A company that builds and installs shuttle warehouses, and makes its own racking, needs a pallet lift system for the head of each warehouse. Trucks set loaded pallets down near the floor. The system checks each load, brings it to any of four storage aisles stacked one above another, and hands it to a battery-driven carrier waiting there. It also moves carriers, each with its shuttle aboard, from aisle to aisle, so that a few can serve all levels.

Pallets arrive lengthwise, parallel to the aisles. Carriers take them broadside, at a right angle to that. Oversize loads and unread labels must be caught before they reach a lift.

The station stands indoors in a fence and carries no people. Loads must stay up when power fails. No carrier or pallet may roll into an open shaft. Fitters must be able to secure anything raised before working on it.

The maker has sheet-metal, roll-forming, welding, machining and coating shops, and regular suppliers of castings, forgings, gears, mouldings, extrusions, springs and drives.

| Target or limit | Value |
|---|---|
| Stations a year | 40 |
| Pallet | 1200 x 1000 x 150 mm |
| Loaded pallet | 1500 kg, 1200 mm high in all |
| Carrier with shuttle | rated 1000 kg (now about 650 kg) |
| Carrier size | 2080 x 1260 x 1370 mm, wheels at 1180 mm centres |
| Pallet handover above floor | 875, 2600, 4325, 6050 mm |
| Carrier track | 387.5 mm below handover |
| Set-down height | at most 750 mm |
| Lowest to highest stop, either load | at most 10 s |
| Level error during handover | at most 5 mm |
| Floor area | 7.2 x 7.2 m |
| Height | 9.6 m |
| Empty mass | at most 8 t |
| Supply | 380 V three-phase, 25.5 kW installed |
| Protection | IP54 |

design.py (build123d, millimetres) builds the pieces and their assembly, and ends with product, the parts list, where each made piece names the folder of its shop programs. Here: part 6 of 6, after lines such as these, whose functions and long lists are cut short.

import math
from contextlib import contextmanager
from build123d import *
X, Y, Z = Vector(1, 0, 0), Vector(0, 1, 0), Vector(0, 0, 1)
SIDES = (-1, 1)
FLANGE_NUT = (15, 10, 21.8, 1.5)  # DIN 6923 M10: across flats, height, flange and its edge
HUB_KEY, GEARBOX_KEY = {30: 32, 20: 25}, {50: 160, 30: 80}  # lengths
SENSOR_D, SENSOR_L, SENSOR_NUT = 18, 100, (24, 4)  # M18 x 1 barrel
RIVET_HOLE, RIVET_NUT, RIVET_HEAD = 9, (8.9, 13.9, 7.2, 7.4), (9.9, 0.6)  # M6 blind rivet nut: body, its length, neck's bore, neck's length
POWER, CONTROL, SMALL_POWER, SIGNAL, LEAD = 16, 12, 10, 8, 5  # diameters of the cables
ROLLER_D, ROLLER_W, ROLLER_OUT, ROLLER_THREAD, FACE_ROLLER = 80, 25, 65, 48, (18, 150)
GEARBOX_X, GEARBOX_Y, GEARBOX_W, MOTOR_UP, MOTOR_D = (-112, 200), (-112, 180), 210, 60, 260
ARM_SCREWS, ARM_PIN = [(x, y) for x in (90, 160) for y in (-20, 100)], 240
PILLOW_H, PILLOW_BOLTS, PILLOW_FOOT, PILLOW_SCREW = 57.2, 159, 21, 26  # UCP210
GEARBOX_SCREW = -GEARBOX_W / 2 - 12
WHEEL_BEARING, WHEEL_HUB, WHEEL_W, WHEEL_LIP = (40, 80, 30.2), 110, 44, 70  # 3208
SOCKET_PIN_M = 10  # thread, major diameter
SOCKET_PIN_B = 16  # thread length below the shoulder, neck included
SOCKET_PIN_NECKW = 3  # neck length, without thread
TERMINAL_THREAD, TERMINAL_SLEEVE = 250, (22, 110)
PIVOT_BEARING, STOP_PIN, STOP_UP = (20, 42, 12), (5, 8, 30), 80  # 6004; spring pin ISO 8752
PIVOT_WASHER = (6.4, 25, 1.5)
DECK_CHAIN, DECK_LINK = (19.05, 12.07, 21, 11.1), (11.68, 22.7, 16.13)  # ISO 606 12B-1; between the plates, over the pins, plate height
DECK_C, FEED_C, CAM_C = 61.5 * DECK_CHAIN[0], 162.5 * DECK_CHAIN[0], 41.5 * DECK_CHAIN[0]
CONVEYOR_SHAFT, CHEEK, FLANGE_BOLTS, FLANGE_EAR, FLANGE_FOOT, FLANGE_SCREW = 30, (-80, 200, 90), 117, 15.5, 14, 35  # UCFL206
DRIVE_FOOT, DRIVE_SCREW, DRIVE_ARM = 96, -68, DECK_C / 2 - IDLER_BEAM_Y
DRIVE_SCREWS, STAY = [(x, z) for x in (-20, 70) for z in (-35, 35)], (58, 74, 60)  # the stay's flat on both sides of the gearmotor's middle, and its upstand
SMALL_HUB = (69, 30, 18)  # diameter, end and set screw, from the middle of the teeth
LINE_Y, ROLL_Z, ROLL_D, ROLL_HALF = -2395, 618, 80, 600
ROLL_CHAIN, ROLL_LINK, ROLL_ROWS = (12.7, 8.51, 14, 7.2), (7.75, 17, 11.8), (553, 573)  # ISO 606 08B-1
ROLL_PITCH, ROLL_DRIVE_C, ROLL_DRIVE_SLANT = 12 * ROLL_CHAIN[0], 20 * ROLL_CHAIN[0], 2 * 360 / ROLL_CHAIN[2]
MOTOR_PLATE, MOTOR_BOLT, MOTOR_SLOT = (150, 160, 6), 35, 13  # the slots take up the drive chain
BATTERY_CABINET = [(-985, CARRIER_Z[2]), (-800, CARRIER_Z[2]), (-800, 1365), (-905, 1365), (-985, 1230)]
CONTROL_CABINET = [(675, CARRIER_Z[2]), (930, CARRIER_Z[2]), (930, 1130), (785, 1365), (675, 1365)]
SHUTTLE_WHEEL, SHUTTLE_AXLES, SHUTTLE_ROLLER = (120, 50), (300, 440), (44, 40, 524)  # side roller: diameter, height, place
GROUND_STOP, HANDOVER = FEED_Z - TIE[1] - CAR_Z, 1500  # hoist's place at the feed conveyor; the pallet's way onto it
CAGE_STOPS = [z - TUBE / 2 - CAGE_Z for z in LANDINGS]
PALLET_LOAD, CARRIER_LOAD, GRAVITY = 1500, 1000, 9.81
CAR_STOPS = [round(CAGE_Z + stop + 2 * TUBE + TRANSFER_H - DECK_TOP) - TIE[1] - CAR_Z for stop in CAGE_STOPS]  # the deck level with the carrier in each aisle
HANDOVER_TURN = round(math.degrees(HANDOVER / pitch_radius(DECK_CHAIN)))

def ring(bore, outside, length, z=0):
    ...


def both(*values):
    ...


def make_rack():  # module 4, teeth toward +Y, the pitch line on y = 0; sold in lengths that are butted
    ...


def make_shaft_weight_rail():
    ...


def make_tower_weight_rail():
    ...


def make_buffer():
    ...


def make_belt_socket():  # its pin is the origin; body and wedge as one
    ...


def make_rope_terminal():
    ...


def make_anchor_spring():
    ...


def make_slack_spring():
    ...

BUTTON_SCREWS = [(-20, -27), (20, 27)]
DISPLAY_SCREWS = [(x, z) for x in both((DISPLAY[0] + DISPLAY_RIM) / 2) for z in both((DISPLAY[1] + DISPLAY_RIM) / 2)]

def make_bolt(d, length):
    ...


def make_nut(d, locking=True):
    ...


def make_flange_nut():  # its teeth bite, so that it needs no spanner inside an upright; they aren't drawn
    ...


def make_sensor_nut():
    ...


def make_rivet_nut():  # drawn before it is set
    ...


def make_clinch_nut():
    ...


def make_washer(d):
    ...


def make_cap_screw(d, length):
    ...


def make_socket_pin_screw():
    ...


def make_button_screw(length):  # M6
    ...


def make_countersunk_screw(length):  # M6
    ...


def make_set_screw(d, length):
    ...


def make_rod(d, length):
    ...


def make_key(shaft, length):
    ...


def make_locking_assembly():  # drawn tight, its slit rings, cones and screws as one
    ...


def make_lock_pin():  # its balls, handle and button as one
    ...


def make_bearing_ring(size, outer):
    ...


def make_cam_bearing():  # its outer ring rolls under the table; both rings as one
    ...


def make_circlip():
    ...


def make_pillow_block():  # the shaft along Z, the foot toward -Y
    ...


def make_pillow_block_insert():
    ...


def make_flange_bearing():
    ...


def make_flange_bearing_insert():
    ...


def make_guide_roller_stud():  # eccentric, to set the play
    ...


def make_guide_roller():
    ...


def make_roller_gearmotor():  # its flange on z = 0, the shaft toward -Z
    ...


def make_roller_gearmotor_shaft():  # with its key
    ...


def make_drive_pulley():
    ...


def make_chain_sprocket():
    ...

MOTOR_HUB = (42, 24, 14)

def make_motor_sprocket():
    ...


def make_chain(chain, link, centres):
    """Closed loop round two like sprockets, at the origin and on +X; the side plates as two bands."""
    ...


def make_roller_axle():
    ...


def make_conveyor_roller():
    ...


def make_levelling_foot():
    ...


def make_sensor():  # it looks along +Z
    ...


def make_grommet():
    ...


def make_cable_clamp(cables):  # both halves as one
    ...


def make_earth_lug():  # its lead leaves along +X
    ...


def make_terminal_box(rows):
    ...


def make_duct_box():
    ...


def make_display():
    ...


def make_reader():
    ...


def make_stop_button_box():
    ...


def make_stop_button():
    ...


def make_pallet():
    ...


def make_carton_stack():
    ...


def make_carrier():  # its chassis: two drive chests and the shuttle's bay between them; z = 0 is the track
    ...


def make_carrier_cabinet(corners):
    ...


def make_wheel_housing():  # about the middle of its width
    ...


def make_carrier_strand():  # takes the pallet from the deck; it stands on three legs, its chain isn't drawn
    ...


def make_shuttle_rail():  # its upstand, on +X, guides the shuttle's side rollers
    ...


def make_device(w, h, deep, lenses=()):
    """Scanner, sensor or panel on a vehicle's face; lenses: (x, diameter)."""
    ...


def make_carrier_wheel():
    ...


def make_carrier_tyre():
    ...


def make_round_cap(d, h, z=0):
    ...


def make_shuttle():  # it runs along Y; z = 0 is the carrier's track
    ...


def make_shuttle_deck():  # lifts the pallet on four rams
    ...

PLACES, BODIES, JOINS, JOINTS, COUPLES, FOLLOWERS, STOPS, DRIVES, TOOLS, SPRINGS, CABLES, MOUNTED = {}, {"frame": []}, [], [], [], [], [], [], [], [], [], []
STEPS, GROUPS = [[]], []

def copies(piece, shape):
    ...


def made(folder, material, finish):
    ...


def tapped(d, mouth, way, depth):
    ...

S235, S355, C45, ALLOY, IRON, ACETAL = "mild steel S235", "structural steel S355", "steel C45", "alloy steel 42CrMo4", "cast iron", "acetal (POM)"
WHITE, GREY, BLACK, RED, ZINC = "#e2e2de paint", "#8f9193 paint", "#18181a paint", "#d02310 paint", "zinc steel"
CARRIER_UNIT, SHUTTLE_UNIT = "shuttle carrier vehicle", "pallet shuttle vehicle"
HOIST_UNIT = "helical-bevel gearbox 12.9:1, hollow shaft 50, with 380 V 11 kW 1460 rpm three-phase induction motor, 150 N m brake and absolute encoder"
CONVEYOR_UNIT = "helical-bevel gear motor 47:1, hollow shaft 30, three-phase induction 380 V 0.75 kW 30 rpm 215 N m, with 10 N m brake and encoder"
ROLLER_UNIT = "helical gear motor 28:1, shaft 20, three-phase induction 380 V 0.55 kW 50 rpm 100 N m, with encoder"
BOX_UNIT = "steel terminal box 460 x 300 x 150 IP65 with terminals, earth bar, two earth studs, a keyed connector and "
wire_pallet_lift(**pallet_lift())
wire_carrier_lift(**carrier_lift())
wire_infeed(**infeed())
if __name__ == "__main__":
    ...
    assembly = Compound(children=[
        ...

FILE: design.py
        *copies("Roller gearmotor", make_roller_gearmotor()),  # Roller gearmotor
        *copies("Roller gearmotor shaft", make_roller_gearmotor_shaft()),  # Roller gearmotor shaft
        *copies("Pillow block", make_pillow_block()),  # Pillow block
        *copies("Pillow block insert", make_pillow_block_insert()),  # Pillow block insert
        *copies("Flange bearing", make_flange_bearing()),  # Flange bearing
        *copies("Flange bearing insert", make_flange_bearing_insert()),  # Flange bearing insert
        *copies("Wheel bearing outer ring", make_bearing_ring(WHEEL_BEARING, True)),  # Wheel bearing outer ring
        *copies("Wheel bearing inner ring", make_bearing_ring(WHEEL_BEARING, False)),  # Wheel bearing inner ring
        *copies("Pivot bearing outer ring", make_bearing_ring(PIVOT_BEARING, True)),  # Pivot bearing outer ring
        *copies("Pivot bearing inner ring", make_bearing_ring(PIVOT_BEARING, False)),  # Pivot bearing inner ring
        *copies("Cam bearing", make_cam_bearing()),  # Cam bearing
        *copies("Circlip", make_circlip()),  # Circlip
        *copies("Locking assembly", make_locking_assembly()),  # Locking assembly
        *copies("Lock pin", make_lock_pin()),  # Lock pin
        *copies("Guide roller stud", make_guide_roller_stud()),  # Guide roller stud
        *copies("Guide roller", make_guide_roller()),  # Guide roller
        *copies("Roller axle", make_roller_axle()),  # Roller axle
        *copies("Conveyor roller", make_conveyor_roller()),  # Conveyor roller
        *copies("Drive pulley", make_drive_pulley()),  # Drive pulley
        *copies("Chain sprocket", make_chain_sprocket()),  # Chain sprocket
        *copies("Motor sprocket", make_motor_sprocket()),  # Motor sprocket
        *copies("Deck chain", make_chain(DECK_CHAIN, DECK_LINK, DECK_C)),  # Deck chain
        *copies("Feed chain", make_chain(DECK_CHAIN, DECK_LINK, FEED_C)),  # Feed chain
        *copies("Cam chain", make_chain(DECK_CHAIN, DECK_LINK, CAM_C)),  # Cam chain
        *copies("Roller chain", make_chain(ROLL_CHAIN, ROLL_LINK, ROLL_PITCH)),  # Roller chain
        *copies("Roller drive chain", make_chain(ROLL_CHAIN, ROLL_LINK, ROLL_DRIVE_C)),  # Roller drive chain
        *copies("Rack", make_rack()),  # Rack
        *copies("Shaft weight rail", make_shaft_weight_rail()),  # Shaft weight rail
        *copies("Tower weight rail", make_tower_weight_rail()),  # Tower weight rail
        *copies("Buffer", make_buffer()),  # Buffer
        *copies("Rope terminal", make_rope_terminal()),  # Rope terminal
        *copies("Belt socket", make_belt_socket()),  # Belt socket
        *copies("Anchor spring", make_anchor_spring()),  # Anchor spring
        *copies("Slack spring", make_slack_spring()),  # Slack spring
        *copies("Levelling foot", make_levelling_foot()),  # Levelling foot
        *copies("Sensor", make_sensor()),  # Sensor
        *copies("Level sensor", make_sensor()),  # Level sensor
        *copies("Final limit switch", make_sensor()),  # Final limit switch
        *copies("Slack sensor", make_sensor()),  # Slack sensor
        *copies("Pin sensor", make_sensor()),  # Pin sensor
        *copies("Sensor nut", make_sensor_nut()),  # Sensor nut
        *copies("Rivet nut M6", make_rivet_nut()),  # Rivet nut M6
        *copies("Clinch nut M6", make_clinch_nut()),  # Clinch nut M6
        *copies("Small cable clamp", make_cable_clamp((SMALL_POWER, CONTROL))),  # Small cable clamp
        *copies("Large cable clamp", make_cable_clamp((POWER, CONTROL))),  # Large cable clamp
        *copies("Earth lug", make_earth_lug()),  # Earth lug
        *copies("Terminal box", make_terminal_box(1)),  # Terminal box
        *copies("Floor terminal box", make_terminal_box(2)),  # Floor terminal box

        *copies("Low terminal box", make_duct_box()),  # Low terminal box
        *copies("Display", make_display()),  # Display
        *copies("Barcode reader", make_reader()),  # Barcode reader
        *copies("Emergency stop box", make_stop_button_box()),  # Emergency stop box
        *copies("Emergency stop button", make_stop_button()),  # Emergency stop button
        *copies("Pallet", make_pallet()),  # Pallet
        *copies("Carton stack", make_carton_stack()),  # Carton stack
        *copies("Carrier", make_carrier()),  # Carrier
        *copies("Carrier battery cabinet", make_carrier_cabinet(BATTERY_CABINET)),  # Carrier battery cabinet
        *copies("Carrier control cabinet", make_carrier_cabinet(CONTROL_CABINET)),  # Carrier control cabinet
        *copies("Carrier wheel housing", make_wheel_housing()),  # Carrier wheel housing
        *copies("Carrier wheel", make_carrier_wheel()),  # Carrier wheel
        *copies("Carrier tyre", make_carrier_tyre()),  # Carrier tyre
        *copies("Carrier hub", make_round_cap(60, 16, 50)),  # Carrier hub
        *copies("Carrier strand", make_carrier_strand()),  # Carrier strand
        *copies("Shuttle rail", make_shuttle_rail()),  # Shuttle rail
        *copies("Carrier scanner", make_device(210, 170, 50)),  # Carrier scanner
        *copies("Carrier eye", make_device(110, 70, 40, [(0, 36)])),  # Carrier eye
        *copies("Shuttle", make_shuttle()),  # Shuttle
        *copies("Shuttle deck", make_shuttle_deck()),  # Shuttle deck
        *copies("Shuttle wheel", make_round_cap(*SHUTTLE_WHEEL)),  # Shuttle wheel
        *copies("Shuttle side roller", make_round_cap(*SHUTTLE_ROLLER[:2])),  # Shuttle side roller
        *copies("Shuttle sensor", make_device(110, 80, 15, [(x, 36) for x in both(26)])),  # Shuttle sensor
        *copies("Shuttle panel", make_device(400, 80, 8, [(x, 30) for x in both(50, 150)])),  # Shuttle panel
        *copies("Shuttle lamp", make_round_cap(44, 12)),  # Shuttle lamp
        *copies("Key 14x9x160", make_key(50, GEARBOX_KEY[50])),  # Key 14x9x160
        *copies("Key 8x7x32", make_key(30, HUB_KEY[30])),  # Key 8x7x32
        *copies("Key 8x7x80", make_key(30, GEARBOX_KEY[30])),  # Key 8x7x80
        *copies("Large washer M20", make_washer(20)),  # Large washer M20
        *copies("Pivot washer", ring(*PIVOT_WASHER)),  # Pivot washer
        *copies("Washer M16", make_washer(16)),  # Washer M16
        *copies("Nut M16", make_nut(16, False)),  # Nut M16
        *copies("Nut M8", make_nut(8, False)),  # Nut M8
        *copies("Flange nut M10", make_flange_nut()),  # Flange nut M10
        *copies("Shoulder screw 12x40", make_socket_pin_screw()),  # Shoulder screw 12x40
        *copies("Stop pin", ring(*STOP_PIN)),  # Stop pin
        *copies("Grommet", make_grommet()),  # Grommet
        *copies("Bolt M8x20, thread lock", make_bolt(8, 20)),  # Bolt M8x20, thread lock
        *copies("Bolt M8x25", make_bolt(8, 25)),  # Bolt M8x25
        *copies("Bolt M8x60", make_bolt(8, 60)),  # Bolt M8x60
        *copies("Bolt M10x20", make_bolt(10, 20)),  # Bolt M10x20
        *copies("Bolt M10x25", make_bolt(10, 25)),  # Bolt M10x25
        *copies("Bolt M10x25, thread lock", make_bolt(10, 25)),  # Bolt M10x25, thread lock
        *copies("Bolt M10x70", make_bolt(10, 70)),  # Bolt M10x70
        *copies("Bolt M10x80", make_bolt(10, 80)),  # Bolt M10x80
        *copies("Bolt M10x90", make_bolt(10, 90)),  # Bolt M10x90
        *copies("Bolt M10x100", make_bolt(10, 100)),  # Bolt M10x100
        *copies("Bolt M10x120", make_bolt(10, 120)),  # Bolt M10x120
        *copies("Bolt M10x130", make_bolt(10, 130)),  # Bolt M10x130
        *copies("Bolt M10x140", make_bolt(10, 140)),  # Bolt M10x140
        *copies("Bolt M12x30, thread lock", make_bolt(12, 30)),  # Bolt M12x30, thread lock
        *copies("Bolt M12x90", make_bolt(12, 90)),  # Bolt M12x90
        *copies("Bolt M12x130", make_bolt(12, 130)),  # Bolt M12x130
        *copies("Bolt M12x170", make_bolt(12, 170)),  # Bolt M12x170
        *copies("Bolt M12x220", make_bolt(12, 220)),  # Bolt M12x220
        *copies("Bolt M14x45", make_bolt(14, 45)),  # Bolt M14x45
        *copies("Bolt M16x40, thread lock", make_bolt(16, 40)),  # Bolt M16x40, thread lock
        *copies("Bolt M16x150", make_bolt(16, 150)),  # Bolt M16x150
        *copies("Button screw M6x10", make_button_screw(10)),  # Button screw M6x10
        *copies("Button screw M6x10, thread lock", make_button_screw(10)),  # Button screw M6x10, thread lock
        *copies("Button screw M6x16", make_button_screw(16)),  # Button screw M6x16
        *copies("Button screw M6x30, thread lock", make_button_screw(30)),  # Button screw M6x30, thread lock
        *copies("Cap screw M6x35, thread lock", make_cap_screw(6, 35)),  # Cap screw M6x35, thread lock
        *copies("Cap screw M8x50", make_cap_screw(8, 50)),  # Cap screw M8x50
        *copies("Cap screw M8x50, thread lock", make_cap_screw(8, 50)),  # Cap screw M8x50, thread lock
        *copies("Cap screw M10x20, thread lock", make_cap_screw(10, 20)),  # Cap screw M10x20, thread lock
        *copies("Cap screw M10x25, thread lock", make_cap_screw(10, 25)),  # Cap screw M10x25, thread lock
        *copies("Cap screw M10x55, thread lock", make_cap_screw(10, 55)),  # Cap screw M10x55, thread lock
        *copies("Countersunk screw M6x25, thread lock", make_countersunk_screw(25)),  # Countersunk screw M6x25, thread lock
        *copies("Lock nut M6", make_nut(6)),  # Lock nut M6
        *copies("Lock nut M8", make_nut(8)),  # Lock nut M8
        *copies("Lock nut M10", make_nut(10)),  # Lock nut M10
        *copies("Lock nut M12", make_nut(12)),  # Lock nut M12
        *copies("Lock nut M14", make_nut(14)),  # Lock nut M14
        *copies("Lock nut M16", make_nut(16)),  # Lock nut M16
        *copies("Lock nut M20", make_nut(20)),  # Lock nut M20
        *copies("Set screw M6x8", make_set_screw(6, 8)),  # Set screw M6x8
        *copies("Set screw M8x10", make_set_screw(8, 10)),  # Set screw M8x10
        *copies("Tie rod M16x820", make_rod(16, 820)),  # Tie rod M16x820
        *copies("Tie rod M16x1380", make_rod(16, 1380)),  # Tie rod M16x1380
    ])
    product = {
        "name": "Warehouse pallet lift system",
        "yearly": 40,
        "pieces": {
            "Upright": made("upright", S355, WHITE),
            "Long upright": made("long_upright", S355, WHITE),
            "Upright splice": made("upright_splice", S235, WHITE),
            "Shaft tie": made("shaft_tie", S355, WHITE),
            "Machine tie": made("machine_tie", S235, BLACK),
            "Tower tie": made("tower_tie", S235, WHITE),
            "Shaft diagonal": made("shaft_diagonal", S235, WHITE),
            "Tower diagonal": made("tower_diagonal", S235, WHITE),
            "Post stub": made("post_stub", S235, WHITE),
            "Cap beam": made("cap_beam", S235, WHITE),
            "Girder chord": made("girder_chord", S235, WHITE),
            "Girder post": made("girder_post", S235, WHITE),
            "Girder strut": made("girder_strut", S235, WHITE),
            "Landing bearer": made("landing_bearer", S235, WHITE),
            "Tall pedestal": made("tall_pedestal", S235, WHITE),
            "Short pedestal": made("short_pedestal", S235, WHITE),
            "Feed strand": made("feed_strand", S235, WHITE),
            "Feed tie": made("feed_tie", S235, WHITE),
            "Stop rail": made("stop_rail", S235, WHITE),
            "Leg tie": made("leg_tie", S235, WHITE),
            "Feed leg": made("feed_leg", S235, WHITE),
            "Table leg": made("table_leg", S235, WHITE),
            "Infeed leg": made("infeed_leg", S235, WHITE),
            "Infeed tie": made("infeed_tie", S235, WHITE),
            "Infeed guide rail": made("infeed_rail", S235, WHITE),
            "Table tie": made("table_tie", S235, WHITE),
            "Portal post": made("portal_post", S235, WHITE),
            "Deck strand": made("deck_strand", S235, GREY),
            "Cam stand": made("cam_stand", S235, GREY),
            "Lower shaft rail": made("lower_shaft_rail", S235, BLACK),
            "Upper shaft rail": made("upper_shaft_rail", S235, BLACK),
            "Bed bearer": made("bed_bearer", S235, BLACK),
            "Head side": made("head_side", S235, BLACK),
            "Head cross beam": made("head_cross_beam", S235, BLACK),
            "Head spine": made("head_spine", S235, BLACK),
            "Carriage sill": made("car_sill", S235, BLACK),
            "Carriage end sill": made("car_end_sill", S235, BLACK),
            "Idler beam": made("idler_beam", S235, BLACK),
            "Deck bearer": made("deck_bearer", S235, BLACK),
            "Carriage post": made("car_post", S235, BLACK),
            "Carriage head": made("car_head", S235, BLACK),
            "Carriage end head": made("car_end_head", S235, BLACK),
            "Cage side": made("cage_side", S355, BLACK),
            "Cage top side": made("cage_top_side", S235, BLACK),
            "Cage cross bar": made("cage_cross_bar", S235, BLACK),
            "Cage sill": made("cage_sill", S235, BLACK),
            "Cage post": made("cage_post", S235, BLACK),
            "Cage mast": made("cage_mast", S235, BLACK),
            "Cage bar": made("cage_bar", S235, BLACK),
            "Cage short bar": made("cage_short_bar", S235, BLACK),
            "Cage strut": made("cage_strut", S235, BLACK),
            "Cage track": made("cage_track", S235, BLACK),
            "Crosshead": made("crosshead", S235, BLACK),
            "Drive bearer": made("drive_bearer", S235, BLACK),
            "Shaft weight stile": made("shaft_weight_stile", S235, BLACK),
            "Tower weight stile": made("tower_weight_stile", S235, BLACK),
            "Weight beam": made("weight_beam", S235, BLACK),
            "Shaft brace": made("shaft_brace", S235, WHITE),
            "Bay brace": made("bay_brace", S235, WHITE),
            "Tower brace": made("tower_brace", S235, WHITE),
            "Lower tower rail": made("lower_tower_rail", S235, BLACK),
            "Upper tower rail": made("upper_tower_rail", S235, BLACK),
            "Shaft beam": made("shaft_beam", S235, WHITE),
            "Bay beam": made("bay_beam", S235, WHITE),
            "Tower beam": made("tower_beam", S235, WHITE),
            "Brace spacer": made("brace_spacer", S235, WHITE),
            "Deck side guide": made("deck_side_guide", S235, WHITE),
            "Feed side guide": made("feed_side_guide", S235, WHITE),
            "Feed cover": made("feed_cover", S235, WHITE),
            "Feed head cover": made("feed_head_cover", S235, WHITE),
            "Motor hood": made("motor_hood", S235, WHITE),
            "Hood end": made("hood_end", S235, WHITE),
            "Cover bracket": made("cover_bracket", S235, WHITE),
            "Infeed chain guard": made("infeed_chain_guard", S235, WHITE),
            "Table chain guard": made("table_chain_guard", S235, WHITE),
            "Header cover": made("header_cover", S235, WHITE),
            "Foot plate": made("foot_plate", S235, WHITE),
            "Landing beam": made("landing_beam", S235, WHITE),
            "Landing packer": made("landing_packer", S235, WHITE),
            "Entry plate": made("entry_plate", S235, WHITE),
            "End stop": made("end_stop", S235, WHITE),
            "Pedestal top": made("pedestal_top", S235, WHITE),
            "Lower cable trough": made("lower_trough", S235, WHITE),
            "Upper cable trough": made("upper_trough", S235, WHITE),
            "Trough strap": made("trough_strap", S235, WHITE),
            "Leg pad": made("leg_pad", S235, WHITE),
            "Table blade": made("table_blade", S235, WHITE),
            "Infeed side": made("infeed_side", S235, WHITE),
            "Infeed rail bracket": made("infeed_rail_bracket", S235, WHITE),
            "Table side": made("table_side", S235, WHITE),
            "Motor plate": made("motor_plate", S235, WHITE),
            "Post cap": made("post_cap", S235, WHITE),
            "Header": made("header", S235, WHITE),
            "Sheave plate": made("sheave_plate", S235, GREY),
            "Sheave cheek": made("sheave_cheek", S235, GREY),
            "Bearing cheek": made("bearing_cheek", S235, GREY),
            "Strand lug": made("strand_lug", S235, GREY),
            "Docking cam": made("docking_cam", S235, GREY),
            "Shaft rail bracket": made("shaft_rail_bracket", S235, BLACK),
            "Tower rail bracket": made("tower_rail_bracket", S235, BLACK),
            "Pulley hood": made("pulley_hood", S235, BLACK),
            "Torque arm": made("torque_arm", S235, BLACK),
            "Drive stay": made("drive_stay", S235, BLACK),
            "Lift stay": made("lift_stay", S235, BLACK),
            "Hanger plate": made("hanger_plate", S235, BLACK),
            "Hanger shelf": made("hanger_shelf", S235, BLACK),
            "Hanger gusset": made("hanger_gusset", S235, BLACK),
            "Buffer pad": made("buffer_pad", S235, BLACK),
            "Buffer arm": made("buffer_arm", S235, BLACK),
            "Bed lug": made("bed_lug", S235, BLACK),
            "Bed plate": made("bed_plate", S235, BLACK),
            "Bed anchor plate": made("bed_anchor_plate", S235, BLACK),
            "Carriage cheek": made("car_cheek", S235, BLACK),
            "Weight cheek": made("weight_cheek", S235, BLACK),
            "Guide plate": made("guide_plate", S235, BLACK),
            "Guide lug": made("guide_lug", S235, BLACK),
            "Mast foot": made("mast_foot", S235, BLACK),
            "Front drive pan": made("front_pan", S235, BLACK),
            "Rear drive pan": made("rear_pan", S235, BLACK),
            "Pan end": made("pan_end", S235, BLACK),
            "Front skirt": made("front_skirt", S235, BLACK),
            "Side skirt": made("side_skirt", S235, BLACK),
            "Wide filler": made("wide_filler", S235, BLACK),
            "Narrow filler": made("narrow_filler", S235, "#4a4a4e paint"),
            "Weight cover": made("weight_cover", S235, "#4a4a4e paint"),
            "Blocker base": made("blocker_base", S355, ZINC),
            "Balance weight": made("balance_weight", S235, ZINC),
            "Keeper block": made("keeper_block", S235, ZINC),
            "Keeper lip": made("keeper_lip", S235, ZINC),
            "Blocker finger": made("blocker_finger", S355, ZINC),
            "Blocker pivot": made("blocker_pivot", S235, ZINC),
            "Striker": made("striker", S235, ZINC),
            "Long sleeve": made("long_sleeve", S235, BLACK),
            "Short sleeve": made("short_sleeve", S235, BLACK),
            "Spring cup": made("spring_cup", C45, "blackened steel"),
            "Sheave": made("sheave", C45, "blackened steel"),
            "Idler pulley": made("idler_pulley", IRON, "blackened steel"),
            "Pinion": made("pinion", C45, "blackened steel"),
            "Drive shaft": made("drive_shaft", C45, "steel"),
            "Cross shaft": made("cross_shaft", C45, "steel"),
            "Chain shaft": made("chain_shaft", C45, "steel"),
            "Cam shaft": made("cam_shaft", C45, "steel"),
            "Sheave pin": made("sheave_pin", C45, "blackened steel"),
            "Idler pin": made("idler_pin", C45, "blackened steel"),
            "Outer spacer": made("outer_spacer", S235, "blackened steel"),
            "Inner spacer": made("inner_spacer", S235, "blackened steel"),
            "Idler spacer": made("idler_spacer", S235, "blackened steel"),
            "Belt anchor": made("belt_anchor", ALLOY, "blackened steel"),
            "Eccentric": made("eccentric", C45, "blackened steel"),
            "Guide shoe": made("guide_shoe", ACETAL, "white plastic"),
            "Deck wear strip": made("deck_wear_strip", ACETAL, "black plastic"),
            "Feed wear strip": made("feed_wear_strip", ACETAL, "black plastic"),
            "Fishplate": made("fishplate", S235, WHITE),
            "Neck spacer": made("neck_spacer", S235, ZINC),
            "Plan brace": made("plan_brace", S235, GREY),
            "Brace lug": made("brace_lug", S235, WHITE),
            "Sensor lug": made("sensor_lug", S235, BLACK),
            "Conveyor lug": made("conveyor_lug", S235, WHITE),
            "Level flag": made("level_flag", S235, WHITE),
            "Zone sensor arm": made("zone_arm", S235, WHITE),
            "Carriage lock arm": made("car_lock_arm", S235, BLACK),
            "Cage lock arm": made("cage_lock_arm", S235, BLACK),
            "Lock plate": made("lock_plate", S235, BLACK),
            "Service bracket": made("service_bracket", S235, WHITE),
            "Button plate": made("button_plate", S235, BLACK),
            "Arm boss": made("arm_boss", S235, BLACK),
            "Sheave seat": made("sheave_seat", S235, BLACK),
            "Pinion spacer": made("pinion_spacer", S235, "blackened steel"),
            "Strike plate": made("strike_plate", S235, BLACK),
            "Mast cap": made("mast_cap", S235, BLACK),
            "Deck cam": made("deck_cam", S235, "blackened steel"),
            "Blocker seat": made("blocker_seat", S235, WHITE),
            "Seat gusset": made("seat_gusset", S235, WHITE),
            "Take-up cheek": made("take_up_cheek", S235, GREY),
            "Jack lug": made("jack_lug", S235, GREY),
            "Gap sensor arm": made("gap_arm", S235, WHITE),
            "Duct plate": made("duct_plate", S235, WHITE),
            "Table flag": made("table_flag", S235, WHITE),
            "Guard end": made("guard_end", S235, WHITE),
            "Post cover": made("post_cover", S235, WHITE),
            "Hoist gearbox": {"bought": HOIST_UNIT, "material": "cast iron", "finish": BLACK, "grams": 42000, "threads": [tapped(12, (x, y, GEARBOX_W / 2), -Z, 22) for x, y in ARM_SCREWS]},
            "Hoist gearbox output": {"bought": HOIST_UNIT, "material": "steel", "finish": "steel", "grams": 11000, "threads": [tapped(8, (0, 35, GEARBOX_SCREW), -Y, 10)]},
            "Hoist gearbox input": {"bought": HOIST_UNIT, "material": "steel", "finish": "steel", "grams": 2100},
            "Hoist motor stator": {"bought": HOIST_UNIT, "material": "steel", "finish": BLACK, "grams": 58000},
            "Hoist motor rotor": {"bought": HOIST_UNIT, "material": "steel", "finish": "steel", "grams": 29000},
            "Hoist motor brake": {"bought": HOIST_UNIT, "material": "steel", "finish": "steel", "grams": 14000},
            "Hoist motor cowl": {"bought": HOIST_UNIT, "material": "steel", "finish": BLACK, "grams": 3000},
            "Hoist motor encoder": {"bought": HOIST_UNIT, "material": "aluminium", "finish": "aluminium", "grams": 400},
            "Conveyor gearmotor": {"bought": CONVEYOR_UNIT, "material": "cast iron", "finish": "#44474c paint", "grams": 24000, "threads": [tapped(8, (x, -DRIVE_FOOT, z), Y, 18) for x, z in DRIVE_SCREWS]},
            "Conveyor gearmotor output": {"bought": CONVEYOR_UNIT, "material": "steel", "finish": "steel", "grams": 900, "threads": [tapped(6, (0, 22.5, DRIVE_SCREW), -Y, 7.5)]},
            "Roller gearmotor": {"bought": ROLLER_UNIT, "material": "cast iron", "finish": "#44474c paint", "grams": 16000, "threads": [tapped(8, (x, y, 0), Z, 18) for x in both(MOTOR_BOLT) for y in both(MOTOR_BOLT)]},
            "Roller gearmotor shaft": {"bought": ROLLER_UNIT, "material": "steel", "finish": "steel", "grams": 240},
            "Pillow block": {"bought": "cast pillow block bearing with set screw, bore 50, centre height 57.2, bolt centres 159", "material": "cast iron", "finish": BLACK, "grams": 2300},
            "Pillow block insert": {"bought": "cast pillow block bearing with set screw, bore 50, centre height 57.2, bolt centres 159", "material": "bearing steel 100Cr6", "finish": "bright steel", "grams": 430, "threads": [tapped(8, (0, 31.25, PILLOW_SCREW), -Y, 6.25)]},
            "Flange bearing": {"bought": "cast two-bolt flange bearing with set screw, bore 30, bolt centres 117", "material": "cast iron", "finish": GREY, "grams": 780},
            "Flange bearing insert": {"bought": "cast two-bolt flange bearing with set screw, bore 30, bolt centres 117", "material": "bearing steel 100Cr6", "finish": "bright steel", "grams": 150, "threads": [tapped(6, (0, 19.85, FLANGE_SCREW), -Y, 4.85)]},
            "Wheel bearing outer ring": {"bought": "double-row ball bearing 3208-2RS, 40 x 80 x 30.2", "material": "bearing steel 100Cr6", "finish": "bright steel", "grams": 400},
            "Wheel bearing inner ring": {"bought": "double-row ball bearing 3208-2RS, 40 x 80 x 30.2", "material": "bearing steel 100Cr6", "finish": "bright steel", "grams": 200},
            "Pivot bearing outer ring": {"bought": "BEARING 6004"},
            "Pivot bearing inner ring": {"bought": "BEARING 6004"},
            "Cam bearing": {"bought": "ball bearing 6014-2RS, 70 x 110 x 20", "material": "bearing steel 100Cr6", "finish": "bright steel", "grams": 600},
            "Circlip": {"bought": "bore circlip DIN 472 80 x 2.5, groove 83.5 x 2.65", "material": "spring steel", "finish": "blackened steel", "grams": 22, "flexible": True},
            "Locking assembly": {"bought": "keyless locking assembly (clamping set) 50 x 80 x 24, 12 screws M8, 1770 N m", "material": "steel", "finish": "steel", "grams": 450},
            "Lock pin": {"bought": "ball lock pin 20 x 100, T handle, stainless, 170 kN double shear", "material": "stainless steel", "finish": "bright steel", "grams": 380},
            "Guide roller stud": {"bought": "polyurethane guide roller 80 x 25 with ball bearings on an eccentric stud M20", "material": "steel", "finish": ZINC, "grams": 570, "threads": [{**tapped(20, (0, 0, 0), -Z, ROLLER_THREAD), "male": True}]},
            "Guide roller": {"bought": "polyurethane guide roller 80 x 25 with ball bearings on an eccentric stud M20", "material": "steel with a polyurethane tread", "finish": "#2a2a2a plastic", "grams": 520},
            "Roller axle": {"bought": "conveyor roller 80 x 1200 with ball bearings and two sprockets 08B, 14 teeth", "material": "steel", "finish": ZINC, "grams": 2900, "threads": [tapped(10, (0, 0, side * ROLL_HALF), -side * Z, 25) for side in SIDES]},
            "Conveyor roller": {"bought": "conveyor roller 80 x 1200 with ball bearings and two sprockets 08B, 14 teeth", "material": "steel", "finish": ZINC, "grams": 7700},
            "Drive pulley": {"bought": "timing pulley AT20, 40 teeth, 75 mm belt, two flanges, bored for a locking assembly 50 x 80", "material": "steel C45", "finish": "blackened steel", "grams": 13000},
            "Chain sprocket": {"bought": "sprocket 12B-1, 21 teeth, bore 30, keyway 8", "material": "steel C45", "finish": "steel", "grams": 1500, "threads": [tapped(6, (0, SMALL_HUB[0] / 2, SMALL_HUB[2]), -Y, 19.5)]},
            "Motor sprocket": {"bought": "sprocket 08B-1, 14 teeth, bore 20, keyway 6", "material": "steel C45", "finish": "steel", "grams": 280, "threads": [tapped(6, (0, MOTOR_HUB[0] / 2, MOTOR_HUB[2]), -Y, 11)]},
            "Deck chain": {"bought": "roller chain 12B-1, simplex, 144 pitches", "material": "steel", "finish": "grey steel", "grams": 3150},
            "Feed chain": {"bought": "roller chain 12B-1, simplex, 346 pitches", "material": "steel", "finish": "grey steel", "grams": 7600},
            "Cam chain": {"bought": "roller chain 12B-1, simplex, 104 pitches", "material": "steel", "finish": "grey steel", "grams": 2300},
            "Roller chain": {"bought": "roller chain 08B-1, simplex, 38 pitches", "material": "steel", "finish": "grey steel", "grams": 330},
            "Roller drive chain": {"bought": "roller chain 08B-1, simplex, 54 pitches", "material": "steel", "finish": "grey steel", "grams": 470},
            "Rack": {"bought": "gear rack module 4, 40 x 39, induction hardened", "material": "steel C45", "finish": "blackened steel", "grams": 67000},
            "Shaft weight rail": {"bought": "lift guide rail T50/A ISO 7465, 7650 long", "material": "steel", "finish": BLACK, "grams": 28500},
            "Tower weight rail": {"bought": "lift guide rail T50/A ISO 7465, 8000 long", "material": "steel", "finish": ZINC, "grams": 29800},
            "Buffer": {"bought": "polyurethane lift buffer 80 x 80 with stud M12", "material": "polyurethane foam", "finish": "#d9a621 plastic", "grams": 260, "threads": [{**tapped(12, (0, 0, 0), -Z, 20), "male": True}]},
            "Rope terminal": {"bought": "swaged rope terminal M16 for 10 mm wire rope", "material": "steel", "finish": ZINC, "grams": 700, "threads": [{**tapped(16, (0, 0, 0), -Z, TERMINAL_THREAD), "male": True}]},
            "Belt socket": {"bought": "wedge socket with fork for a 75 mm AT20 belt, 20 kN working load", "material": "steel", "finish": "blackened steel", "grams": 2200},
            "Anchor spring": {"bought": "die spring ISO 10243 32 x 16 x 76, 503 N/mm", "material": "spring steel", "finish": "#d9a621 paint", "grams": 230},
            "Slack spring": {"bought": "die spring ISO 10243 32 x 16 x 51, 67 N/mm", "material": "spring steel", "finish": "#2f8a3c paint", "grams": 85},
            "Levelling foot": {"bought": "levelling foot M16 x 80, steel base 80 with an anchor hole, 1500 kg", "material": "steel", "finish": ZINC, "grams": 520, "threads": [{**tapped(16, (0, 0, 20), Z, 80), "male": True}]},
            "Sensor": {"bought": "photoelectric proximity sensor M18 x 1, 24 V DC, PNP", "material": "brass", "finish": "nickel", "grams": 90, "threads": [{**tapped(SENSOR_D, (0, 0, 0), -Z, SENSOR_L), "male": True}]},
            "Level sensor": {"bought": "inductive proximity sensor M18 x 1, range 8, 24 V DC, PNP", "material": "brass", "finish": "nickel", "grams": 90, "threads": [{**tapped(SENSOR_D, (0, 0, 0), -Z, SENSOR_L), "male": True}]},
            "Final limit switch": {"bought": "photoelectric safety sensor M18 x 1 with background suppression, range 20 to 120, 24 V DC, two OSSD outputs", "material": "brass", "finish": "nickel", "grams": 110, "threads": [{**tapped(SENSOR_D, (0, 0, 0), -Z, SENSOR_L), "male": True}]},
            "Slack sensor": {"bought": "inductive safety sensor M18 x 1, range 8, 24 V DC, two OSSD outputs", "material": "brass", "finish": "nickel", "grams": 110, "threads": [{**tapped(SENSOR_D, (0, 0, 0), -Z, SENSOR_L), "male": True}]},
            "Pin sensor": {"bought": "inductive safety sensor M18 x 1, range 8, 24 V DC, two OSSD outputs", "material": "brass", "finish": "nickel", "grams": 110, "threads": [{**tapped(SENSOR_D, (0, 0, 0), -Z, SENSOR_L), "male": True}]},
            "Sensor nut": {"bought": "thin panel nut M18x1, hexagon 24, 4 thick, brass", "material": "brass", "finish": "nickel", "grams": 8.7, "threads": [tapped(SENSOR_D, (0, 0, 0), Z, SENSOR_NUT[1])]},
            "Rivet nut M6": {"bought": "blind rivet nut M6, reduced head, sheet 0.5-3, steel", "material": "steel", "finish": ZINC, "grams": 3.4, "threads": [tapped(6, (0, 0, -RIVET_NUT[3]), -Z, RIVET_NUT[1] - RIVET_NUT[3])]},
            "Clinch nut M6": {"bought": "CLINCH M6"},
            "Small cable clamp": {"bought": "twin cable clamp for cables of 10 and 12, one bolt M10", "material": "pa6", "finish": "black plastic", "grams": 60},
            "Large cable clamp": {"bought": "twin cable clamp for cables of 16 and 12, one bolt M10", "material": "pa6", "finish": "black plastic", "grams": 58},
            "Earth lug": {"bought": "crimped cable lug 10 mm2, M10", "material": "copper", "finish": "nickel", "grams": 10},
            "Terminal box": {"bought": BOX_UNIT + "12 cable glands", "material": "steel", "finish": BLACK, "grams": 7500},
            "Floor terminal box": {"bought": BOX_UNIT + "24 cable glands", "material": "steel", "finish": "#bfc1bf paint", "grams": 7500},
            "Low terminal box": {"bought": "steel terminal box 400 x 150 x 100 IP65 with terminals, earth bar, earth stud, a keyed connector and 7 cable glands", "material": "steel", "finish": "#bfc1bf paint", "grams": 3600},
            "Display": {"bought": "LED text display 1250 x 370, 24 V 80 W", "material": "aluminium", "finish": "#19191c plastic", "grams": 7000, "threads": [tapped(6, (x, y, 0), -Z, 14) for x, y in DISPLAY_SCREWS]},
            "Barcode reader": {"bought": "fixed barcode reader 24 V 10 W with hollow stud M20", "material": "aluminium", "finish": "black plastic", "grams": 1200, "threads": [{**tapped(20, (0, 0, 0), -Z, 20), "male": True}]},
            "Emergency stop box": {"bought": "emergency stop button in a yellow box with two M6 inserts, 2 NC, 24 V", "material": "abs", "finish": "yellow plastic", "grams": 111, "threads": [tapped(6, (x, y, 0), Z, 12) for x, y in BUTTON_SCREWS]},
            "Emergency stop button": {"bought": "emergency stop button in a yellow box with two M6 inserts, 2 NC, 24 V", "material": "pa6", "finish": "red plastic", "grams": 28},
            "Pallet": {"bought": "plastic pallet 1200 x 1000 x 150", "material": "HDPE", "finish": "#1f7fc9 plastic", "grams": 18000, "prop": True},
            "Carton stack": {"bought": "27 cartons of goods", "material": "card", "finish": "#c22a18 paint", "grams": 400000, "prop": True},
            "Carrier": {"bought": CARRIER_UNIT, "material": "steel", "finish": RED, "grams": 175000, "prop": True},
            "Carrier battery cabinet": {"bought": CARRIER_UNIT, "material": "steel", "finish": RED, "grams": 70000, "prop": True},
            "Carrier control cabinet": {"bought": CARRIER_UNIT, "material": "steel", "finish": RED, "grams": 55000, "prop": True},
            "Carrier wheel housing": {"bought": CARRIER_UNIT, "material": "steel", "finish": WHITE, "grams": 3000, "prop": True},
            "Carrier wheel": {"bought": CARRIER_UNIT, "material": "steel", "finish": WHITE, "grams": 12000, "prop": True},
            "Carrier tyre": {"bought": CARRIER_UNIT, "material": "polyurethane", "finish": "black plastic", "grams": 2000, "prop": True},
            "Carrier hub": {"bought": CARRIER_UNIT, "material": "steel", "finish": BLACK, "grams": 350, "prop": True},
            "Carrier strand": {"bought": CARRIER_UNIT, "material": "steel", "finish": ZINC, "grams": 18000, "prop": True},
            "Shuttle rail": {"bought": CARRIER_UNIT, "material": "steel", "finish": ZINC, "grams": 13000, "prop": True},
            "Carrier scanner": {"bought": CARRIER_UNIT, "material": "abs", "finish": WHITE, "grams": 800, "prop": True},
            "Carrier eye": {"bought": CARRIER_UNIT, "material": "abs", "finish": "black plastic", "grams": 250, "prop": True},
            "Shuttle": {"bought": SHUTTLE_UNIT, "material": "steel", "finish": RED, "grams": 180000, "prop": True},
            "Shuttle deck": {"bought": SHUTTLE_UNIT, "material": "steel", "finish": BLACK, "grams": 35000, "prop": True},
            "Shuttle wheel": {"bought": SHUTTLE_UNIT, "material": "pa6", "finish": "white plastic", "grams": 650, "prop": True},
            "Shuttle side roller": {"bought": SHUTTLE_UNIT, "material": "pa6", "finish": "white plastic", "grams": 70, "prop": True},
            "Shuttle sensor": {"bought": SHUTTLE_UNIT, "material": "abs", "finish": "black plastic", "grams": 130, "prop": True},
            "Shuttle panel": {"bought": SHUTTLE_UNIT, "material": "aluminium", "finish": "aluminium", "grams": 600, "prop": True},
            "Shuttle lamp": {"bought": SHUTTLE_UNIT, "material": "pc", "finish": "white plastic", "grams": 20, "prop": True},
            "Key 14x9x160": {"bought": "parallel key DIN6885 A 14 x 9 x 160, steel C45", "material": "steel C45", "finish": "steel", "grams": 155},
            "Key 8x7x32": {"bought": "parallel key DIN6885 A 8 x 7 x 32, steel C45", "material": "steel C45", "finish": "steel", "grams": 13},
            "Key 8x7x80": {"bought": "parallel key DIN6885 A 8 x 7 x 80, steel C45", "material": "steel C45", "finish": "steel", "grams": 34},
            "Large washer M20": {"bought": "large washer ISO 7093 M20, 22 x 60 x 4", "material": "steel", "finish": ZINC, "grams": 77},
            "Pivot washer": {"bought": "fender washer M6, 6.4 x 25 x 1.5", "material": "steel", "finish": ZINC, "grams": 5.4},
            "Washer M16": {"bought": "ISO7089 M16"},
            "Nut M16": {"bought": "ISO4032 M16"},
            "Nut M8": {"bought": "ISO4032 M8"},
            "Flange nut M10": {"bought": "serrated flange nut M10, class 8, zinc plated, DIN 6923", "material": "steel", "finish": ZINC, "grams": 11, "threads": [tapped(10, (0, 0, 0), Z, FLANGE_NUT[1])]},
            "Shoulder screw 12x40": {"bought": "shoulder screw 12 x 40, M10, ISO 7379, 12.9", "material": "alloy steel 12.9", "finish": "blackened steel", "grams": 57.9, "threads": [{**tapped(SOCKET_PIN_M, (0, 0, -SOCKET_PIN_NECKW), -Z, SOCKET_PIN_B - SOCKET_PIN_NECKW), "male": True}]},
            "Stop pin": {"bought": "slotted spring pin ISO 8752 8 x 30, heavy duty", "material": "spring steel", "finish": "blackened steel", "grams": 7},
            "Grommet": {"bought": "push-in cable grommet for a hole of 32", "material": "rubber", "finish": "black rubber", "grams": 5},
            "Bolt M8x20, thread lock": {"bought": "ISO4017 M8x20"},
            "Bolt M8x25": {"bought": "ISO4017 M8x25"},
            "Bolt M8x60": {"bought": "ISO4017 M8x60"},
            "Bolt M10x20": {"bought": "ISO4017 M10x20"},
            "Bolt M10x25": {"bought": "ISO4017 M10x25"},
            "Bolt M10x25, thread lock": {"bought": "ISO4017 M10x25"},
            "Bolt M10x70": {"bought": "ISO4017 M10x70"},
            "Bolt M10x80": {"bought": "ISO4017 M10x80"},
            "Bolt M10x90": {"bought": "ISO4017 M10x90"},
            "Bolt M10x100": {"bought": "ISO4017 M10x100"},
            "Bolt M10x120": {"bought": "ISO4017 M10x120"},
            "Bolt M10x130": {"bought": "ISO4017 M10x130"},
            "Bolt M10x140": {"bought": "ISO4017 M10x140"},
            "Bolt M12x30, thread lock": {"bought": "ISO4017 M12x30"},
            "Bolt M12x90": {"bought": "ISO4017 M12x90"},
            "Bolt M12x130": {"bought": "ISO4017 M12x130"},
            "Bolt M12x170": {"bought": "ISO4017 M12x170"},
            "Bolt M12x220": {"bought": "ISO4017 M12x220"},
            "Bolt M14x45": {"bought": "ISO4017 M14x45"},
            "Bolt M16x40, thread lock": {"bought": "ISO4017 M16x40"},
            "Bolt M16x150": {"bought": "ISO4017 M16x150"},
            "Button screw M6x10": {"bought": "ISO7380 M6x10"},
            "Button screw M6x10, thread lock": {"bought": "ISO7380 M6x10"},
            "Button screw M6x16": {"bought": "ISO7380 M6x16"},
            "Button screw M6x30, thread lock": {"bought": "ISO7380 M6x30"},
            "Cap screw M6x35, thread lock": {"bought": "ISO4762 M6x35"},
            "Cap screw M8x50": {"bought": "ISO4762 M8x50"},
            "Cap screw M8x50, thread lock": {"bought": "ISO4762 M8x50"},
            "Cap screw M10x20, thread lock": {"bought": "ISO4762 M10x20"},
            "Cap screw M10x25, thread lock": {"bought": "ISO4762 M10x25"},
            "Cap screw M10x55, thread lock": {"bought": "ISO4762 M10x55"},
            "Countersunk screw M6x25, thread lock": {"bought": "ISO10642 M6x25"},
            "Lock nut M6": {"bought": "ISO7040 M6"},
            "Lock nut M8": {"bought": "ISO7040 M8"},
            "Lock nut M10": {"bought": "ISO7040 M10"},
            "Lock nut M12": {"bought": "ISO7040 M12"},
            "Lock nut M14": {"bought": "ISO7040 M14"},
            "Lock nut M16": {"bought": "ISO7040 M16"},
            "Lock nut M20": {"bought": "ISO7040 M20"},
            "Set screw M6x8": {"bought": "ISO4026 M6x8"},
            "Set screw M8x10": {"bought": "ISO4026 M8x10"},
            "Tie rod M16x820": {"bought": "ROD M16x820"},
            "Tie rod M16x1380": {"bought": "ROD M16x1380"},
        },
        "bodies": BODIES, "joins": JOINS, "joints": JOINTS, "couples": COUPLES, "followers": FOLLOWERS, "stops": STOPS,
        "drives": DRIVES, "tools": TOOLS, "springs": SPRINGS,
        # The control cabinet stands apart and is left out; its cables end at the keyed connectors of the three floor terminal boxes.
        # Rails: 380 V 3-phase 50 Hz, 63 A from the isolator; 24 V DC, 20 A from the cabinet's supply; 180 V DC from the brake rectifiers.
        #   Each inverter has its breaker in the cabinet (32 A for a hoist, 6 A for a conveyor), each 24 V branch its fuse.
        #   Each hoist's inverter has a chopper and a braking resistor of 32 ohms, 4 kW, with a thermal switch, on the cabinet.
        # Hoist motors, 22 A and 44 A peak: a 15 kW inverter each, cable 4G6 screened (16); brake 0.5 A and thermistor: brake contactor, cable 12;
        #   absolute encoder: the inverter's SSI input, cable 8. The carrier hoist's three reach its cage through the travelling cables 16 and 12.
        # Deck, feed and table lift motors, 2 A and 4 A peak, and both roller motors, 1.5 A and 3 A peak: a 1.5 kW inverter each, hybrid cable
        #   4G1.5 with brake and encoder pairs (10); the deck's through travelling cable 10, its sensors through travelling cable 12.
        # Sensors, 24 V 30 mA: inputs of the controller, leads 5. Display 3.3 A, readers 0.4 A: fused 24 V and bus, 8 and 5.
        #   A load crosses only while both level sensors of its lift see a flag. The pallet hoist runs only while the gap eye at the shaft's mouth and the
        #   deck's two overhang eyes are clear, the carrier hoist while the cage's gap eye is; the zone sensor checks the carrier hoist's encoder.
        #   The belts stretch as a pallet crosses: while one level sensor still sees the flag, the pallet hoist relevels at 20 mm/s with these eyes covered.
        #   A pallet is sent onto the deck only while the deck's load eye is clear.
        #   Eyes see a pallet on the infeed, at the stop rail, off the table and before the shaft; two sensors see the table up and down, and home its lift.
        # Five emergency stops (infeed, foot of each tower, machine bed, cage), four final limit switches (set to trip 10 before their buffers are touched),
        #   six slack sensors and the sensors of both stowed lock pins: two-channel safety relay, leads 5; it opens the mains contactors,
        #   takes the torque off all inverters and drops the brakes. Reset is by hand. The gate switch of the site's fence lies in the same circuit.
        # Each power cable's earth core ends on its box's earth bar; both towers and both conveyor frames have an earth lead of their own.
        # Fixed cables are tied to the steelwork every 300; the ties are left out
        "cables": CABLES,
        "order": STEPS[0],
        "show": [
            {"move": {"pallet hoist": GROUND_STOP, "carrier hoist": CAGE_STOPS[1], "table lift": 180, "infeed rollers": 360}, "seconds": 1.6},
            {"move": {"pallet": HANDOVER, "deck chains": -HANDOVER_TURN, "feed chains": -HANDOVER_TURN}, "seconds": 1.1},
            {"move": {"pallet": 0, "deck chains": 0, "feed chains": 0}, "seconds": 1.1},
            {"move": {"pallet hoist": CAR_STOPS[3], "carrier hoist": CAGE_STOPS[3], "table lift": 360, "infeed rollers": 900, "table rollers": 540}, "seconds": 2.4},
        ],
        "carries": [{"on": ["Deck strand-1", "Deck strand-2"], "newtons": PALLET_LOAD * GRAVITY}, {"on": ["Cage track-1", "Cage track-2"], "newtons": CARRIER_LOAD * GRAVITY},
                    {"on": ["Feed strand-1", "Feed strand-2"], "newtons": PALLET_LOAD * GRAVITY}],
        "stands": False, "mounted": MOUNTED,  # feet and floor boxes are anchored to the slab; the counterweights' rails only stand on it
        "spec": {"grams": 7000000,  # an estimate: two lifts of 3.2 t and an infeed of 0.6 t
                 "volts": 380, "watts": 25500, "ip": 54},
    }
